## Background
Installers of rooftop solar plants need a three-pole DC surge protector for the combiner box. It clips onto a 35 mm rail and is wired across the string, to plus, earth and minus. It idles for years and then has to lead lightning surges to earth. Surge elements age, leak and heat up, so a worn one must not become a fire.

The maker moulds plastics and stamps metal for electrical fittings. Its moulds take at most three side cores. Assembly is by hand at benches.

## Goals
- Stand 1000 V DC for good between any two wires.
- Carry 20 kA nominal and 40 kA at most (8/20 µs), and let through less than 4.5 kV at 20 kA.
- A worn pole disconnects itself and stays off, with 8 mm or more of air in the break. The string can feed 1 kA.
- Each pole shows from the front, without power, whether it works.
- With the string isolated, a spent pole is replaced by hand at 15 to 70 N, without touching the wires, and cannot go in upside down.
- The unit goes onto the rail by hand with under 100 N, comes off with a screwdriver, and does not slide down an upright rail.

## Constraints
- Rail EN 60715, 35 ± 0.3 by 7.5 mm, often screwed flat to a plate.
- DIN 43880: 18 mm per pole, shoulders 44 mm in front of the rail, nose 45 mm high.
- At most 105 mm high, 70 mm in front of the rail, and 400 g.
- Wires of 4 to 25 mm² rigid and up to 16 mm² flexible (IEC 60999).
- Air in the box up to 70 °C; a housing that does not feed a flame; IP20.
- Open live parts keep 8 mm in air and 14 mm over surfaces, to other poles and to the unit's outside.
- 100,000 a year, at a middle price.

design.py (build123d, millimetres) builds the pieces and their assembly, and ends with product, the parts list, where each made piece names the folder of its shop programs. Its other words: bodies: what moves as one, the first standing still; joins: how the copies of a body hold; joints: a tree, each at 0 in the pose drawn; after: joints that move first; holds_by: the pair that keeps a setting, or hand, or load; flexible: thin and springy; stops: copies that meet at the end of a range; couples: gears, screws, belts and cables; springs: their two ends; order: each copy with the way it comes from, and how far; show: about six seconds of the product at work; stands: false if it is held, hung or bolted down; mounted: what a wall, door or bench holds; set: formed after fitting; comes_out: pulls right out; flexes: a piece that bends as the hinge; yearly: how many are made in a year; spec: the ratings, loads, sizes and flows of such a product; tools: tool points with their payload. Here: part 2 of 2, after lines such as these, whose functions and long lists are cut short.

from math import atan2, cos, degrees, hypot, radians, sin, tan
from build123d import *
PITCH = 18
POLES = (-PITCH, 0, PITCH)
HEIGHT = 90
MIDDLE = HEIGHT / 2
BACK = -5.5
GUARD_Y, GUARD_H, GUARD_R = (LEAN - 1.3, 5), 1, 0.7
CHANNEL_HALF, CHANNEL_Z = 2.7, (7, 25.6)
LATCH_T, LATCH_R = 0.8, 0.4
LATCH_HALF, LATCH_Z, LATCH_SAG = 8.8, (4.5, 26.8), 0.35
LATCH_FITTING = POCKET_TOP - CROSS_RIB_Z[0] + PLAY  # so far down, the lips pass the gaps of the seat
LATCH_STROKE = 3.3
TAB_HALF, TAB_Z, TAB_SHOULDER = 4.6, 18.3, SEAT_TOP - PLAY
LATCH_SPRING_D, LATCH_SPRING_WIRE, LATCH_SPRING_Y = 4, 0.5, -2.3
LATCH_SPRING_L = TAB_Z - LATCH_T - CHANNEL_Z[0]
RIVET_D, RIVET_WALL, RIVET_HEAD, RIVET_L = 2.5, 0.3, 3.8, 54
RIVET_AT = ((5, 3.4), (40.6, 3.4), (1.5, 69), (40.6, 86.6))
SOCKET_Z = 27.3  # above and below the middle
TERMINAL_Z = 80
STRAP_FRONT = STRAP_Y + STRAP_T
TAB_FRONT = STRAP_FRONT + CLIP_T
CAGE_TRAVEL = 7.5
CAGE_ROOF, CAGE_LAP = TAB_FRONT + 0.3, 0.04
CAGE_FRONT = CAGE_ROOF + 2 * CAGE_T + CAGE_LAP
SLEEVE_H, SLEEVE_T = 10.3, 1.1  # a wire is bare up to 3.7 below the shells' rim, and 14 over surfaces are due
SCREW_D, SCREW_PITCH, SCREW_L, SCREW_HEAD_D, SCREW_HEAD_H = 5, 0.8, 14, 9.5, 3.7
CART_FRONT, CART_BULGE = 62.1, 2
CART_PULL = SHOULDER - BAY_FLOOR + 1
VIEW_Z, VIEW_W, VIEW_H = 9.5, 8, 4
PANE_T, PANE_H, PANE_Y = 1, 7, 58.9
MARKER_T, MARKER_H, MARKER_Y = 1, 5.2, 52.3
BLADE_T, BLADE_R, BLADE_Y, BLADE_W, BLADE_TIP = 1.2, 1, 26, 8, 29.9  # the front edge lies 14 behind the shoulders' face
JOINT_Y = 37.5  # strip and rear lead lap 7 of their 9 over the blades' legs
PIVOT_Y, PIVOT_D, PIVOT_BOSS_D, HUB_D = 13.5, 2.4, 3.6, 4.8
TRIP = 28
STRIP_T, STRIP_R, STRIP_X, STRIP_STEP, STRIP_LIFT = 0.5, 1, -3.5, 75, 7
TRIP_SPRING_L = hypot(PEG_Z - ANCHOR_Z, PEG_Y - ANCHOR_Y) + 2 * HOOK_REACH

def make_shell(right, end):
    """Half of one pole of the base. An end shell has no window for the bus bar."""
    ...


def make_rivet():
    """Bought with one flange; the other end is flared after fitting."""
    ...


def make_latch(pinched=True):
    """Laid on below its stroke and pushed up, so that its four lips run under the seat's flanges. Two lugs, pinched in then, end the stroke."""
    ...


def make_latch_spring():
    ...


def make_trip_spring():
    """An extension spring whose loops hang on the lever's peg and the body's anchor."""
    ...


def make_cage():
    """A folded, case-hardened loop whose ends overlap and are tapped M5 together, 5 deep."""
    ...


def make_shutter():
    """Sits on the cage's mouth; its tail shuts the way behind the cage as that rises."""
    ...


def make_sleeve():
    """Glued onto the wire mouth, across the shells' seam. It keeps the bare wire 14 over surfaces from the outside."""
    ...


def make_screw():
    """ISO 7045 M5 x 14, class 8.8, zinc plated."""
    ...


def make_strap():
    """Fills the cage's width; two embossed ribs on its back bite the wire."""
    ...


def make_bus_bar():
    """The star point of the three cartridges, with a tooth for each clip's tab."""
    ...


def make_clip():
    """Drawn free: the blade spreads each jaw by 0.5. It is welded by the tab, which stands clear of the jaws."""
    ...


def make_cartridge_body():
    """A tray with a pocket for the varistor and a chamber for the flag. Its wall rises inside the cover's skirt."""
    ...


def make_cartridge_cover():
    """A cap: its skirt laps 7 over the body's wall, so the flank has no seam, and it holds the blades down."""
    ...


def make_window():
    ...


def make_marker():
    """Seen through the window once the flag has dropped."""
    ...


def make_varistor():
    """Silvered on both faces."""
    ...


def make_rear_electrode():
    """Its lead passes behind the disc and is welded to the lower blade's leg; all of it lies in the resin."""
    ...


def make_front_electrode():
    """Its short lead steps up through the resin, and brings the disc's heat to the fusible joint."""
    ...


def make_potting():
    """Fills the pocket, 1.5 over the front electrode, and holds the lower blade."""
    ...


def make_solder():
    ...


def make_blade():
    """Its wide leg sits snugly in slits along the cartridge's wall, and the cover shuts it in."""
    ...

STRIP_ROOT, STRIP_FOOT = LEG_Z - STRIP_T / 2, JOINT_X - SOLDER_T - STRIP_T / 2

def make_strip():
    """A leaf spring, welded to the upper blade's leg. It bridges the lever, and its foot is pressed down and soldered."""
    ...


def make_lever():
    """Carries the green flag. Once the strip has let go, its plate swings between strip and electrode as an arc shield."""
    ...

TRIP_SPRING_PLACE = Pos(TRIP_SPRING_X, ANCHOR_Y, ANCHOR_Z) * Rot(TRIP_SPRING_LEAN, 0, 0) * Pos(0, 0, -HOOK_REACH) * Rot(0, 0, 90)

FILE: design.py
if __name__ == "__main__":
    right_shell, left_shell = make_shell(True, False), make_shell(False, False)
    rivet, latch, latch_spring = make_rivet(), make_latch(), make_latch_spring()
    cage, shutter, sleeve, screw, strap, clip = make_cage(), make_shutter(), make_sleeve(), make_screw(), make_strap(), make_clip()
    body, cover, window, marker = make_cartridge_body(), make_cartridge_cover(), make_window(), make_marker()
    varistor, rear_electrode, front_electrode = make_varistor(), make_rear_electrode(), make_front_electrode()
    potting, solder, blade = make_potting(), make_solder(), make_blade()
    strip, lever, trip_spring = make_strip(), make_lever(), make_trip_spring()
    bays = [Pos(x, 0, MIDDLE) for x in POLES]
    assembly = Compound(children=[
        Pos(POLES[0], 0, 0) * make_shell(False, True),  # Left end shell-1
        *[Pos(x, 0, 0) * left_shell for x in POLES[1:]],  # Left shell
        *[Pos(x, 0, 0) * right_shell for x in POLES[:-1]],  # Right shell
        Pos(POLES[-1], 0, 0) * make_shell(True, True),  # Right end shell-1
        *[Pos(0, y, z) * rivet for y, z in RIVET_AT],  # Rivet
        *[Pos(x, 0, 0) * latch for x in POLES[::2]],  # Rail latch
        *[Pos(x, LATCH_SPRING_Y, CHANNEL_Z[0]) * latch_spring for x in POLES[::2]],  # Latch spring
        *[Pos(x, 0, TERMINAL_Z) * cage for x in POLES],  # Terminal cage
        *[Pos(x, 0, 0) * shutter for x in POLES],  # Terminal shutter
        *[Pos(x, 0, 0) * sleeve for x in POLES],  # Wire sleeve
        *[Pos(x, TAB_FRONT + SCREW_L, TERMINAL_Z) * Rot(-90, 0, 0) * screw for x in POLES],  # Terminal screw
        *[Pos(x, 0, 0) * strap for x in POLES],  # Terminal strap
        *[Pos(x, STRAP_FRONT, MIDDLE) * Rot(0, turn, 0) * Pos(0, 0, SOCKET_Z) * clip for turn in (0, 180) for x in POLES],  # Socket clip
        make_bus_bar(),  # Bus bar-1
        *[bay * body for bay in bays],  # Cartridge body
        *[bay * cover for bay in bays],  # Cartridge cover
        *[bay * Pos(0, PANE_Y, VIEW_Z) * window for bay in bays],  # Window
        *[bay * Pos(0, MARKER_Y, VIEW_Z) * marker for bay in bays],  # Red marker
        *[bay * varistor for bay in bays],  # Varistor
        *[bay * rear_electrode for bay in bays],  # Rear electrode
        *[bay * front_electrode for bay in bays],  # Front electrode
        *[bay * potting for bay in bays],  # Potting
        *[bay * solder for bay in bays],  # Fusible solder
        *[bay * Pos(0, BLADE_Y, 0) * Rot(turn, 0, 0) * blade for turn in (0, 180) for bay in bays],  # Plug blade
        *[bay * strip for bay in bays],  # Disconnect strip
        *[bay * lever for bay in bays],  # Trip lever
        *[bay * TRIP_SPRING_PLACE * trip_spring for bay in bays],  # Trip spring
    ])

ORANGE = {"material": "PBT-GF30 V0", "finish": "#d9533a plastic"}
TINNED = {"material": "copper ETP", "finish": "tin"}
LEFT, REAR, FRONT, ABOVE = [-1, 0, 0], [0, -1, 0], [0, 1, 0], [0, 0, 1]
NUMBERED = list(enumerate(POLES, 1))
LATCHED = list(enumerate(POLES[::2], 1))
SHELLS = ["Left end shell-1", "Right shell-1", "Left shell-1", "Right shell-2", "Left shell-2", "Right end shell-1"]
SEATS = {1: SHELLS[1], 2: SHELLS[5]}
SCREW_TURN = CAGE_TRAVEL / SCREW_PITCH * 360
LEAKAGE = 0.0001  # amps; no load current flows


def copies(n, *names):
    return [f"{name}-{n}" for name in names]


def put(names, way=LEFT, travel=30):
    return {"put": names, "from": way, "travel": travel}


def latch_steps(n):
    """The spring goes in last, squeezed through the latch's slot."""
    return [{"put": copies(n, "Rail latch"), "path": [[0, 0, -LATCH_FITTING], [0, -10, 0]]}, put(copies(n, "Latch spring"), REAR)]


def pole(n):
    left, right = SHELLS[2 * n - 2:2 * n]
    return {"group": f"pole {n}", "steps": [
        {"put": [right]},
        {"group": f"socket {n}", "steps": [{"put": copies(n, "Terminal strap")}, put(copies(n, "Socket clip"), FRONT)]},
        {"group": f"terminal {n}", "steps": [
            {"put": [f"@socket {n}"]}, put(copies(n, "Terminal cage"), ABOVE), put(copies(n, "Terminal screw"), FRONT),
            put(copies(n, "Terminal shutter"), ABOVE)]},
        put([f"@terminal {n}"]), put([left]), put(copies(n, "Wire sleeve"), ABOVE), *[step for m, seat in SEATS.items() if seat == right for step in latch_steps(m)]]}


def cartridge_steps(n):
    return [
        {"group": f"disc {n}", "steps": [
            {"put": copies(n, "Rear electrode")}, put(copies(n + 3, "Plug blade")), put(copies(n, "Varistor")), put(copies(n, "Front electrode"))]},
        {"group": f"contact {n}", "steps": [{"put": copies(n, "Plug blade")}, put(copies(n, "Disconnect strip"))]},
        {"group": f"cartridge {n}", "steps": [
            {"put": copies(n, "Cartridge body")}, put([f"@disc {n}"]), {"put": copies(n, "Potting"), "in_place": "poured"},
            put(copies(n, "Window", "Red marker", "Fusible solder")), put(copies(n, "Trip lever")), put([f"@contact {n}"]),
            put(copies(n, "Trip spring")), put(copies(n, "Cartridge cover"))]},
        put([f"@cartridge {n}"], FRONT, CART_PULL + 5)]


def trip_spring_end(x, length):
    return list((Pos(x, 0, MIDDLE) * TRIP_SPRING_PLACE * Pos(0, 0, length)).position)


product = {
    "name": "Three-pole DC surge protector for DIN rail",
    "yearly": 100000,
    "pieces": {
        "Left end shell": {"folder": "left_end_shell", **ORANGE},
        "Left shell": {"folder": "left_shell", **ORANGE},
        "Right shell": {"folder": "right_shell", **ORANGE},
        "Right end shell": {"folder": "right_end_shell", **ORANGE},
        "Rivet": {"bought": f"tubular rivet {RIVET_D} x {RIVET_WALL} x {RIVET_L}, DIN 7340, brass", "material": "brass C260", "finish": "brass",
                  "grams": 1, "set": True},
        "Rail latch": {"folder": "rail_latch", "material": "steel DC01", "finish": "zinc steel", "set": True},
        "Latch spring": {"folder": "latch_spring", "material": "spring steel", "finish": "zinc steel"},
        "Terminal cage": {"folder": "terminal_cage", "material": "steel DC01", "finish": "zinc steel",
                          "threads": [{"male": False, "d": SCREW_D, "pitch": SCREW_PITCH, "from": [0, CAGE_FRONT, 0], "to": [0, CAGE_ROOF, 0]}]},
        "Terminal shutter": {"folder": "terminal_shutter", **ORANGE},
        "Wire sleeve": {"folder": "wire_sleeve", **ORANGE},
        "Terminal screw": {"bought": f"ISO7045 M{SCREW_D}x{SCREW_L}"},
        "Terminal strap": {"folder": "terminal_strap", "material": "brass C260", "finish": "tin"},
        "Socket clip": {"folder": "socket_clip", "material": "phosphor bronze", "finish": "tin", "flexible": True},
        "Bus bar": {"folder": "bus_bar", **TINNED},
        "Cartridge body": {"folder": "cartridge_body", **ORANGE},
        "Cartridge cover": {"folder": "cartridge_cover", **ORANGE},
        "Window": {"folder": "window", "material": "PC V0", "finish": "clear"},
        "Red marker": {"folder": "red_marker", "material": "PC V0", "finish": "#c01018 plastic"},
        "Varistor": {"bought": "zinc oxide varistor disc 34 x 34 x 5, silvered, 680 V at 1 mA, 560 V DC, 40 kA, 1.4 W",
                     "material": "ceramic ZnO varistor", "finish": "dark grey paint", "grams": 32},
        "Rear electrode": {"folder": "rear_electrode", **TINNED},
        "Front electrode": {"folder": "front_electrode", **TINNED},
        "Potting": {"folder": "potting", "material": "cast epoxy", "finish": "#e6dcc0 plastic"},
        "Fusible solder": {"bought": "solder preform Sn42Bi58, 138 C, 9 x 3 x 0.3", "material": "tin", "finish": "tin", "grams": 0.07},
        "Plug blade": {"folder": "plug_blade", "material": "brass C260", "finish": "tin"},
        "Disconnect strip": {"folder": "disconnect_strip", "material": "phosphor bronze", "finish": "tin", "flexible": True},
        "Trip lever": {"folder": "trip_lever", "material": "PBT-GF30 V0", "finish": "#2fa84f plastic"},
        "Trip spring": {"folder": "trip_spring", "material": "spring steel", "finish": "zinc steel"},
    },
    "bodies": {
        "base": SHELLS,
        **{f"latch {n}": copies(n, "Rail latch") for n, x in LATCHED},
        **{f"screw {n}": copies(n, "Terminal screw") for n, x in NUMBERED},
        **{f"cage {n}": copies(n, "Terminal cage", "Terminal shutter") for n, x in NUMBERED},
        **{f"cartridge {n}": copies(n + 3, "Plug blade") + copies(
            n, "Cartridge body", "Cartridge cover", "Window", "Red marker", "Varistor", "Rear electrode", "Front electrode",
            "Potting", "Fusible solder", "Plug blade", "Trip spring") for n, x in NUMBERED},
        **{f"strip {n}": copies(n, "Disconnect strip") for n, x in NUMBERED},
        **{f"lever {n}": copies(n, "Trip lever") for n, x in NUMBERED},
    },
    "joins": [
        *[[f"Rivet-{n}", shell, "stake"] for n in range(1, len(RIVET_AT) + 1) for shell in (SHELLS[0], SHELLS[-1])],
        *[[f"Wire sleeve-{n}", shell, "glue"] for n, x in NUMBERED for shell in SHELLS[2 * n - 2:2 * n]],
        *[[*SHELLS[2 * n - 2:2 * n], "glue"] for n, x in NUMBERED],  # the seam above the terminal
        *[join for n, x in NUMBERED for join in (
            [f"Socket clip-{n + 3}", "Bus bar-1", "weld"], [f"Plug blade-{n + 3}", f"Rear electrode-{n}", "weld"],
            [f"Plug blade-{n + 3}", f"Potting-{n}", "glue"])],
        *[copies(n, a, b) + [how] for n, x in NUMBERED for a, b, how in (
            ("Socket clip", "Terminal strap", "weld"), ("Rear electrode", "Varistor", "solder"), ("Front electrode", "Varistor", "solder"),
            ("Potting", "Cartridge body", "glue"), ("Potting", "Varistor", "glue"), ("Plug blade", "Disconnect strip", "weld"),
            ("Fusible solder", "Front electrode", "solder"), ("Fusible solder", "Disconnect strip", "solder"),
            ("Cartridge cover", "Cartridge body", "snap"))],
    ],
    "joints": [
        *[{"name": f"latch {n}", "type": "slide", "on": "base", "moves": f"latch {n}", "at": [x, BACK, TAB_Z], "axis": [0, 0, -1],
           "range": [0, LATCH_STROKE]} for n, x in LATCHED],
        *[joint for n, x in NUMBERED for joint in (
            {"name": f"screw {n}", "type": "hinge", "on": "base", "moves": f"screw {n}", "at": [x, TAB_FRONT, TERMINAL_Z], "axis": REAR,
             "range": [0, SCREW_TURN]},
            {"name": f"cage {n}", "type": "slide", "on": "base", "moves": f"cage {n}", "at": [x, CAGE_ROOF, TERMINAL_Z], "axis": FRONT,
             "range": [0, CAGE_TRAVEL]},
            {"name": f"plug {n}", "type": "slide", "on": "base", "moves": f"cartridge {n}", "at": [x, BLADE_Y, MIDDLE], "axis": FRONT,
             "range": [0, CART_PULL], "comes_out": True, "holds_by": copies(n, "Socket clip", "Plug blade")},
            # the leaf springs up once the varistor's heat has melted the solder, and frees the lever
            {"name": f"strip {n}", "type": "hinge", "on": f"cartridge {n}", "moves": f"strip {n}", "at": [x + STRIP_X, JOINT_Y, MIDDLE + STRIP_ROOT],
             "axis": FRONT, "range": [0, STRIP_LIFT], "flexes": f"Disconnect strip-{n}"},
            {"name": f"trip {n}", "type": "hinge", "on": f"cartridge {n}", "moves": f"lever {n}", "at": [x, PIVOT_Y, MIDDLE], "axis": LEFT,
             "range": [0, TRIP], "after": {f"strip {n}": STRIP_LIFT}, "holds_by": copies(n, "Disconnect strip", "Trip lever")})],
    ],
    "stops": [
        *[{"joint": f"latch {n}", "at": at, "between": [f"Rail latch-{n}", SEATS[n]]} for n, x in LATCHED for at in (0, LATCH_STROKE)],
        *[stop for n, x in NUMBERED for stop in (
            {"joint": f"cage {n}", "at": 0, "between": [f"Terminal cage-{n}", SHELLS[2 * n - 1]]},
            {"joint": f"cage {n}", "at": CAGE_TRAVEL, "between": copies(n, "Terminal cage", "Terminal strap")},
            {"joint": f"plug {n}", "at": 0, "between": [f"Cartridge body-{n}", SHELLS[2 * n - 1]]},
            {"joint": f"trip {n}", "at": 0, "between": copies(n, "Trip lever", "Disconnect strip")},
            {"joint": f"trip {n}", "at": TRIP, "between": copies(n, "Trip lever", "Cartridge body")})],
    ],
    "couples": [{"follows": f"cage {n}", "drive": f"screw {n}", "ratio": SCREW_PITCH / 360, "between": copies(n, "Terminal cage", "Terminal screw")}
                for n, x in NUMBERED],
    "springs": [
        *[{"copy": f"Latch spring-{n}", "from": ["base", [x, LATCH_SPRING_Y, CHANNEL_Z[0]]],
           "to": [f"latch {n}", [x, LATCH_SPRING_Y, CHANNEL_Z[0] + LATCH_SPRING_L]]} for n, x in LATCHED],
        *[{"copy": f"Trip spring-{n}", "from": [f"cartridge {n}", trip_spring_end(x, 0)], "to": [f"lever {n}", trip_spring_end(x, TRIP_SPRING_L)]}
          for n, x in NUMBERED],
    ],
    "order": [
        *[pole(n) for n, x in NUMBERED],
        {"group": "bus", "steps": [{"put": ["Bus bar-1"]}, put([f"Socket clip-{n + 3}" for n, x in NUMBERED], FRONT)]},
        {"put": ["@pole 3"]}, put(["@bus"]), put(["@pole 2"], travel=60), put(["@pole 1"]),
        put([f"Rivet-{n}" for n in range(1, len(RIVET_AT) + 1)], travel=60),
        *[step for n, x in NUMBERED for step in cartridge_steps(n)],
    ],
    "show": [
        {"move": {"latch 1": LATCH_STROKE, "latch 2": LATCH_STROKE}, "seconds": 1.1},
        {"move": {"latch 1": 0, "latch 2": 0}, "seconds": 0.5},
        {"move": {f"screw {n}": SCREW_TURN / 2 for n, x in NUMBERED}, "seconds": 1.2},
        {"move": {"strip 3": STRIP_LIFT}, "seconds": 0.2},
        {"move": {"trip 3": TRIP}, "seconds": 0.4},
        {"move": {"plug 3": CART_PULL}, "seconds": 1.4},
        {"move": {"trip 3": 0}, "seconds": 0.3},
        {"move": {"plug 3": 0, "strip 3": 0}, "seconds": 1.2},
    ],
    "stands": False,
    "mounted": SHELLS,  # the rail holds the hooks of the shells and the noses of the latches
    "spec": {
        "size": [len(POLES) * PITCH, CART_FRONT - BACK, HEIGHT + GUARD_H + SLEEVE_H], "grams": 360,
        "volts": 1000, "amps": LEAKAGE, "hz": 0, "watts_lost": 0.1, "ip": 20,
        "ka": 40,  # the 8/20 microsecond surge, not a fault current
        "mates": [[SEATS[n], "DIN foot", [x + LATCH_HALF - LATCH_T / 2, 0, MIDDLE], FRONT] for n, x in LATCHED],
        "swap": {"pull": FRONT, "grip": "Cartridge body-1", "release": "none, the socket clips hold it by friction", "live": False, "tools": False},
        "work": [{"drive": "screw 1", "by": "hand", "out": "cage 1", "travel": CAGE_TRAVEL, "newtons": 3500}],
        "loads": [{"joint": "screw 1", "newton_metres": 3.5}, {"joint": "latch 1", "newtons": 60}],
    },
}
